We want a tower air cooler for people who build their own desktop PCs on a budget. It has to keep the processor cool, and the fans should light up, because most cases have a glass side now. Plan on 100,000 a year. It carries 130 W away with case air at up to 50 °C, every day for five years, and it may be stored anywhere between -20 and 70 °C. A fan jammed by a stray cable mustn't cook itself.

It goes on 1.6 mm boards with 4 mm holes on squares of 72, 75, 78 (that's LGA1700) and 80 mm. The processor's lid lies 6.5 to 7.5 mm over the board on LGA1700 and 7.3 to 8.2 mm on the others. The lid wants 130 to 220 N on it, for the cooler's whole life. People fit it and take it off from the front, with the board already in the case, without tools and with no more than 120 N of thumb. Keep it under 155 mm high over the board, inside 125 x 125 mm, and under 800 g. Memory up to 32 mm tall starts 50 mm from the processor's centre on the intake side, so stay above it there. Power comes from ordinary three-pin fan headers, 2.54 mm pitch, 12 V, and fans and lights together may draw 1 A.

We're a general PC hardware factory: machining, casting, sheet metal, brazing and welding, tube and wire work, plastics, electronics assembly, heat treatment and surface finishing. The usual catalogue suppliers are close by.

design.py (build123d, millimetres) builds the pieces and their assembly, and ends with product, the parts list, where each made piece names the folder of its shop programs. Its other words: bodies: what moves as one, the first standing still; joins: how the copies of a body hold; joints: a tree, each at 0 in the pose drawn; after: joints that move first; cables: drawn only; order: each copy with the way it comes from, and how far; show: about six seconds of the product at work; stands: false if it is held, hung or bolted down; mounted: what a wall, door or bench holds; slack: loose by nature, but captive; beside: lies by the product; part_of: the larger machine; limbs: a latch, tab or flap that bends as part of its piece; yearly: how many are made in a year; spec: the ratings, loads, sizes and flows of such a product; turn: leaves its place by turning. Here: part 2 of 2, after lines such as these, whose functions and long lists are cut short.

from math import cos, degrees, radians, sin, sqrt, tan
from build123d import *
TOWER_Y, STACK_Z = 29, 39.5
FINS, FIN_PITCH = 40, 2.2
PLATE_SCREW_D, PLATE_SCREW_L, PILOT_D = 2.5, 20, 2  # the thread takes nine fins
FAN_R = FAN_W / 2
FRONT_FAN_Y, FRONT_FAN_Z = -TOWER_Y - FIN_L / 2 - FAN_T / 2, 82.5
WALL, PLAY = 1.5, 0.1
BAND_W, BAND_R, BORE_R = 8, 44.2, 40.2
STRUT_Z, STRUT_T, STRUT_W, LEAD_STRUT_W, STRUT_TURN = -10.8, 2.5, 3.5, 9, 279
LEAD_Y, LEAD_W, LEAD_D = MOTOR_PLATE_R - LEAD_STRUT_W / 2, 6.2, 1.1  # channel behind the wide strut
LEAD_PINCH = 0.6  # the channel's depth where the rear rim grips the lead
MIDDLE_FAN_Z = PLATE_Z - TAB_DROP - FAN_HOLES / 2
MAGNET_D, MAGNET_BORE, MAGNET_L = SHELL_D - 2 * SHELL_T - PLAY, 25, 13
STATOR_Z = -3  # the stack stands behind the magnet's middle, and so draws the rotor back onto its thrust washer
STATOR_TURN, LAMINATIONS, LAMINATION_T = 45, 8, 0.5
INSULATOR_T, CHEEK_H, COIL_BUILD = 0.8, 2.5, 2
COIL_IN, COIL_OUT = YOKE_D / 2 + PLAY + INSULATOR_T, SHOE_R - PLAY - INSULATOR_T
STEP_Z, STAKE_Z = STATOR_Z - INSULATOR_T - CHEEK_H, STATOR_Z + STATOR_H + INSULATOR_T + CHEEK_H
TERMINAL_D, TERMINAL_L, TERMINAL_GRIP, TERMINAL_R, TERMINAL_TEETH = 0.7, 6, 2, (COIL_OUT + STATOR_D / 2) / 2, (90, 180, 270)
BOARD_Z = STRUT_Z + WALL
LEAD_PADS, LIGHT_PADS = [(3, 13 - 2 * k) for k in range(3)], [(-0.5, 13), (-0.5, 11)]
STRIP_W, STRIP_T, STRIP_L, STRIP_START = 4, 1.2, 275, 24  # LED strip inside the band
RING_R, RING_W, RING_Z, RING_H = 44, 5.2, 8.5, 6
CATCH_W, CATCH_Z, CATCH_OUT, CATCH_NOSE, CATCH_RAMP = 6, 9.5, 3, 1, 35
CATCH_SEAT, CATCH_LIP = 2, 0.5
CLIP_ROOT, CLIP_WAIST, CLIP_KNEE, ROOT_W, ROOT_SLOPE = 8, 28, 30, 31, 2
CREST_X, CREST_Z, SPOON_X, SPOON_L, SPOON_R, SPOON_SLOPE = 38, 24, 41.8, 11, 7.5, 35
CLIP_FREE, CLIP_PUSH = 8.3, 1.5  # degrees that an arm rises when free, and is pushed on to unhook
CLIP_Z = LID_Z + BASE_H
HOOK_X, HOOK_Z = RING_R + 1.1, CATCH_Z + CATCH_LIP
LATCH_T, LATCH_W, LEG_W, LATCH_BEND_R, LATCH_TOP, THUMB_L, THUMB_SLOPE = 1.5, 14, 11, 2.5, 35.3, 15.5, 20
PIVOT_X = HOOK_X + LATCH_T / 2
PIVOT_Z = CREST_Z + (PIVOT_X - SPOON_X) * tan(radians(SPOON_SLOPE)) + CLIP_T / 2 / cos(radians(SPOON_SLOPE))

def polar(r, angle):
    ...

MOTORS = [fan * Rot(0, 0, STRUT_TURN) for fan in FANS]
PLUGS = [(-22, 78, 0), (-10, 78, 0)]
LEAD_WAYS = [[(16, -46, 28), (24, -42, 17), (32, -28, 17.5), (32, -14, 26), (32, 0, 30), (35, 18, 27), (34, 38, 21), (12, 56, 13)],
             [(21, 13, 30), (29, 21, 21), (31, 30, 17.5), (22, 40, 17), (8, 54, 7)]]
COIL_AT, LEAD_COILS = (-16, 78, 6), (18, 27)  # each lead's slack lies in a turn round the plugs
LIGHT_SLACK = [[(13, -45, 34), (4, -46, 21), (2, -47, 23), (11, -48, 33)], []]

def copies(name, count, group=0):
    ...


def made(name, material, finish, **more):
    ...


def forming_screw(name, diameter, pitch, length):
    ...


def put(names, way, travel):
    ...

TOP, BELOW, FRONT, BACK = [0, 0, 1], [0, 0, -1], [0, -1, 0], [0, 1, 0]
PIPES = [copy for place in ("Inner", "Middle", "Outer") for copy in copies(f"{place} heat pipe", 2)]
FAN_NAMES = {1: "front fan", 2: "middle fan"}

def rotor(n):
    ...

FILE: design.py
def fan_joins(n):
    pairs = [("Front rim", "Fan frame", "snap"), ("Rear rim", "Fan frame", "snap"), ("LED strip", "Fan frame", "glue"),
             ("Sleeve bearing", "Fan frame", "press"), ("Motor board", "Fan frame", "glue"), ("Oil cap", "Fan frame", "press"),
             ("Hall controller", "Motor board", "solder"),
             ("Impeller", "Shaft", "overmould"), ("Rotor shell", "Impeller", "glue"), ("Magnet", "Rotor shell", "glue"),
             ("Hub label", "Impeller", "glue"), ("Back label", "Fan frame", "glue"), ("Split washer", "Shaft", "snap"),
             ("Fan frame", "Sleeve bearing", "stake")]
    return ([[f"{a}-{n}", f"{b}-{n}", how] for a, b, how in pairs]
            + [[copy, f"Fan frame-{n}", "press"] for copy in copies("Lamination", LAMINATIONS, n - 1)]  # it only centres them; key and stake hold
            + [[f"Fan frame-{n}", f"Insulator-{2 * n}", "stake"]]
            + [[f"Winding-{n}", copy, "tie"] for copy in copies("Insulator", 2, n - 1)]  # wound round the teeth
            + [[copy, other, how] for copy in copies("Terminal pin", 3, n - 1)
               for other, how in ((f"Insulator-{2 * n - 1}", "press"), (f"Motor board-{n}", "solder"))]
            + [[copy, f"Shaft-{n}", "press"] for copy in copies("Oil ring", 2, n - 1)])


def fan_steps(n):
    (rear_end, front_end), (front_ring, rear_ring) = copies("Insulator", 2, n - 1), copies("Oil ring", 2, n - 1)
    return [
        {"group": f"stator {n}", "steps": [{"put": [rear_end]}, put(copies("Terminal pin", 3, n - 1), BACK, 10),
                                           *[put(copy, FRONT, 10) for copy in copies("Lamination", LAMINATIONS, n - 1)],
                                           put(front_end, FRONT, 10), {"put": [f"Winding-{n}"], "in_place": "wound"}]},
        {"group": f"rotor {n}", "steps": [{"put": [f"Shaft-{n}"]}, put(f"Impeller-{n}", FRONT, 25), put(f"Rotor shell-{n}", BACK, 25),
                                          put(f"Magnet-{n}", BACK, 25), put(front_ring, BACK, 25), put(f"Thrust washer-{n}", BACK, 25),
                                          put(f"Hub label-{n}", FRONT, 10)]},
        {"group": f"board {n}", "steps": [{"put": [f"Motor board-{n}"]}, put(f"Hall controller-{n}", FRONT, 10)]},
        {"group": FAN_NAMES[n], "steps": [
            {"put": [f"Fan frame-{n}"]}, put(f"Sleeve bearing-{n}", FRONT, 30), put(f"@board {n}", FRONT, 30), put(f"@stator {n}", FRONT, 30),
            put(f"LED strip-{n}", FRONT, 30), put(f"Front rim-{n}", FRONT, 30), put(f"Rear rim-{n}", BACK, 30), put(f"@rotor {n}", FRONT, 30),
            put(rear_ring, BACK, 15), put(f"Split washer-{n}", BACK, 15), put(f"Oil cap-{n}", BACK, 15), put(f"Back label-{n}", BACK, 15)]}]


def cable(diameter, finish, points):
    spots = [Vector(point) for point in points]
    ways = [(b - a).normalized() for a, b in zip(spots, spots[1:])]
    return {"d": diameter, "finish": finish,
            "through": [["cooler", spot, (a + b).normalized()] for spot, a, b in zip(spots, ways[:1] + ways, ways + ways[-1:])]}


def fan_cables(motor, plug, way, coil, slack):
    """Three wires from board to plug, two from board to LED strip, and the winding's ends, soldered round their pins."""
    def at(*points):
        return [(motor * Pos(point)).position for point in points]
    z, pinched, hollow, wires = STRUT_Z + LEAD_D / 2 + PLAY, STRUT_Z + LEAD_PINCH / 3, BAND_R - STRIP_T, []
    for k, pad in enumerate(LEAD_PADS):
        y, side = LEAD_Y + (0.3 - k) * LEAD_D, 1 - k
        run = at((*pad, BOARD_Z), (pad[0] + 2, y, z), *[(x, y, z) for x in (8, 10, 33, 35)], *[(x, y, pinched) for x in (38, 40, FAN_R)])
        run += [Vector(point) + Vector(0.8, -0.5, 0.5) * side for point in way]
        run += [Vector(COIL_AT) + (*polar(coil, angle), LEAD_D * side - angle / 90) for angle in range(0, 241, 60)]
        wires.append(cable(LEAD_D, "black plastic", run + [Vector(plug) + (2.54 * side, back, 2.4) for back in (-11, -6.4)]))
    for k, pad in enumerate(LIGHT_PADS):
        y = LEAD_Y + 2.6 - 0.8 * k
        run = at((*pad, BOARD_Z), *[(x, y, z) for x in (2, 4, 32, 34)], *[(x, y, pinched) for x in (37, 39.5)])
        if slack:
            run += at((FAN_R - 2, y, pinched), (FAN_R, y, pinched)) + [Vector(p) + (-k, 0, 0) for p in slack] + at((FAN_R, y, z + 3))
        wires.append(cable(0.7, "#d8d2c4 plastic", run + at((40.6, y, z + 3), (*polar(hollow, STRIP_START), -4), (*polar(hollow, STRIP_START + 2), 2 * k - 1))))
    for tooth in TERMINAL_TEETH:
        run = ((COIL_OUT - 1.5, STATOR_Z - INSULATOR_T - COIL_BUILD), (COIL_OUT - 0.7, STEP_Z - 0.4), (TERMINAL_R - TERMINAL_D / 2, STEP_Z - 0.6))
        wires.append(cable(0.3, "copper", at(*[(*polar(r, STATOR_TURN + tooth), z) for r, z in run])))
    return wires


product = {
    "name": "Dual-tower CPU air cooler",
    "yearly": 100000,
    "pieces": {
        **made("Socket ring", "PBT-GF30", "black plastic"),
        **made("Base", "aluminium 6063-T6", "aluminium"),
        **made("Inner heat pipe", "copper", "copper", set=True),
        **made("Middle heat pipe", "copper", "copper", set=True),
        **made("Outer heat pipe", "copper", "copper", set=True),
        **made("Spring clip", "steel C45", "nickel steel"),
        **made("Latch", "steel C45", "nickel steel", set=True),
        **made("Fin", "aluminium 3003-H14", "aluminium"),
        **made("Top plate", "aluminium 5052-H32", "#d9a066 anodised aluminium"),
        **made("Fan wire", "stainless spring steel 301", "stainless steel", flexible=True),
        **made("Fan frame", "PBT-GF30", "black plastic", set=True),
        **made("Front rim", "PC", "#eceeee milky plastic"),
        **made("Rear rim", "PC", "#eceeee milky plastic"),
        **made("Impeller", "PC", "#d2d3d4 plastic"),
        **made("Hub label", "PET", "#10182c plastic"),
        **made("Back label", "PET", "black plastic", folder="hub_label"),
        **made("Shaft", "stainless steel 420", "stainless steel"),
        **made("Sleeve bearing", "sintered bronze", "bronze"),
        **made("Oil ring", "rubber NBR", "black rubber"),
        **made("Thrust washer", "PET", "white plastic"),
        **made("Split washer", "PET", "white plastic", flexible=True),
        **made("Oil cap", "rubber NBR", "black rubber"),
        **made("Rotor shell", "galvanised steel DX51D", "zinc steel"),
        **made("Lamination", "electrical steel M400-50A", "steel"),
        **made("Insulator", "PBT-GF30", "black plastic"),
        **made("Motor board", "FR4", "green plastic"),
        "Winding": {"bought": "enamelled copper wire 0.085, class 155, two windings of 4 x 185 turns, 60 ohm each", "material": "copper", "finish": "copper", "grams": 2},
        "Terminal pin": {"bought": f"tinned brass terminal pin {TERMINAL_D} x {TERMINAL_L}, knurled", "material": "brass", "finish": "tin", "grams": 0.02},
        "Magnet": {"bought": f"bonded ferrite ring magnet {MAGNET_D:.1f} x {MAGNET_BORE} x {MAGNET_L}, four poles", "material": "ferrite",
                   "finish": "dark grey plastic", "grams": 6},
        "Hall controller": {"bought": "Hall fan controller 2.9 x 2.8 x 1.1, 12 V, for two windings, with speed output, jam cut-off and restart",
                            "finish": "black plastic", "grams": 0.02},
        "LED strip": {"bought": "self-adhesive LED strip 4 x 275 mm, 12 V 1.3 W", "finish": "white plastic", "grams": 2},
        "Fan plug": {"bought": "three-way fan plug, 2.54 mm", "finish": "black plastic", "grams": 1},
        "Push pin": {"bought": "nylon push pin for a 4 mm board hole, grip 16, barbed split sleeve with pin, to hold 123 N", "material": "PA6", "finish": "black plastic", "grams": 0.6},
        "Clip screw, thread lock": {"bought": "ISO7045 M3x5"},
        "Plate screw": forming_screw("thread-forming wafer-head screw", PLATE_SCREW_D, 1.1, PLATE_SCREW_L),
        "Snap rivet": {"bought": "nylon snap rivet 4 x 6, grip 3 to 4", "material": "PA6", "finish": "black plastic", "grams": 0.2},
    },
    "bodies": {"cooler": [], "front rotor": rotor(1), "middle rotor": rotor(2), "latch": ["Latch-1"]},
    "joins": [
        *[[pipe, "Base-1", "stake"] for pipe in PIPES],
        *[[fin, PIPES[k % 6], "press"] for k, fin in enumerate(copies("Fin", 2 * FINS))],  # each fin is pressed on all six legs
        ["Spring clip-1", "Socket ring-1", "snap"],  # hooked behind the catch's lip, where the spring keeps it
        *[[rivet, copy, "snap"] for rivet in copies("Snap rivet", 4) for copy in ("Top plate-1", "Fan frame-2")],
        *[[wire, fin, "snap"] for wire in copies("Fan wire", 2) for fin in ("Fin-13", "Fin-26")],  # sprung behind the hooks of several fins
        *fan_joins(1), *fan_joins(2),
    ],
    "joints": [
        {"name": "front fan", "type": "hinge", "on": "cooler", "moves": "front rotor", "at": [0, FRONT_FAN_Y, FRONT_FAN_Z], "axis": FRONT},
        {"name": "middle fan", "type": "hinge", "on": "cooler", "moves": "middle rotor", "at": [0, 0, MIDDLE_FAN_Z], "axis": FRONT},
        # The latch rocks on its shoulders; they slip a little on the spoon as it swings
        {"name": "latch", "type": "hinge", "on": "clip arm", "moves": "latch", "at": [PIVOT_X, 0, PIVOT_Z], "axis": FRONT,
         "range": [-0.5, SPOON_SLOPE], "slack": True, "after": {"clip arm": CLIP_PUSH}},
    ],
    # Both arms bend all along against the processor. This one turns at its root, from free through hooked (0) to pushed down
    "limbs": [{"name": "clip arm", "of": "Spring clip-1", "box": [[CLIP_ROOT + 1, -ROOT_W, -1], [2 * HOOK_X, ROOT_W, 20]],
               "at": [CLIP_ROOT, 0, CLIP_Z], "axis": BACK, "range": [-CLIP_FREE, ROOT_SLOPE], "after": {"latch": 20}}],
    "cables": [wire for fan in zip(MOTORS, PLUGS, LEAD_WAYS, LEAD_COILS, LIGHT_SLACK) for wire in fan_cables(*fan)],
    "order": [
        *fan_steps(1), *fan_steps(2),
        {"group": "lid", "steps": [{"put": ["Top plate-1"]}, put("@middle fan", BELOW, 20),
                                   put(copies("Snap rivet", 2), FRONT, 40), put(copies("Snap rivet", 2, 1), BACK, 40)]},
        {"put": PIPES}, put("Base-1", TOP, 140),  # the pipes are pressed flat in it, and only then is the contact face fly-cut
        put("Spring clip-1", TOP, 140), put(copies("Clip screw, thread lock", 2), TOP, 140),
        put("Latch-1", TOP, 30),
        *[put([f"Fin-{k + 1}", f"Fin-{k + 1 + FINS}"], TOP, 105 - k * FIN_PITCH) for k in range(FINS)],
        put("@lid", TOP, 110), put(copies("Plate screw", 4), TOP, 25), put("@front fan", FRONT, 30), put(copies("Fan wire", 2), FRONT, 45),
        {"put": ["Socket ring-1"], "path": [[0, 0, -CATCH_LIP], [PLAY - CATCH_OUT, 0, 0], [0, 0, -20]],  # in use the ring is pinned down and the cooler rocks home
         "turn": {"at": [RING_R - RING_W, 0, HOOK_Z], "axis": FRONT, "angle": 11}},
        put(copies("Fan plug", 2), BACK, 20), put(copies("Push pin", 4), TOP, 30),
    ],
    "show": [{"move": {"clip arm": CLIP_PUSH}, "seconds": 0.4}, {"move": {"latch": 20}, "seconds": 0.4},
             {"move": {"clip arm": -CLIP_FREE}, "seconds": 0.4}, {"move": {"clip arm": CLIP_PUSH}, "seconds": 0.5},
             {"move": {"latch": 0}, "seconds": 0.4}, {"move": {"clip arm": 0}, "seconds": 0.3}, {"light": True, "seconds": 0.5},
             {"move": {"front fan": 1440, "middle fan": 1440}, "seconds": 3.5, "steady": True}],
    "stands": False, "mounted": ["Socket ring-1"], "beside": copies("Push pin", 4), "part_of": "desktop computer",
    "spec": {"volts": 12, "watts": 6, "rpm": 2000, "size": [None, None, 140], "grams": 650, "ambient": 50, "celsius": [-20, 70],
             "hot": {pipe: 75 for pipe in PIPES},  # at 130 W in the hottest air
             "mates": [["Socket ring-1", "holes 72"], ["Socket ring-1", "holes 80"]],
             "loads": [{"on": "Latch-1", "newtons": 110, "way": BELOW, "at": [HOOK_X + 10, 0, LATCH_TOP + 4.3]}],
             "flows": [{"of": "air", "bar": 0.0002, "in": [-25, FRONT_FAN_Y + 6, FRONT_FAN_Z], "out": [-8, TOWER_Y, STACK_Z + 19.4 * FIN_PITCH]}]},
}
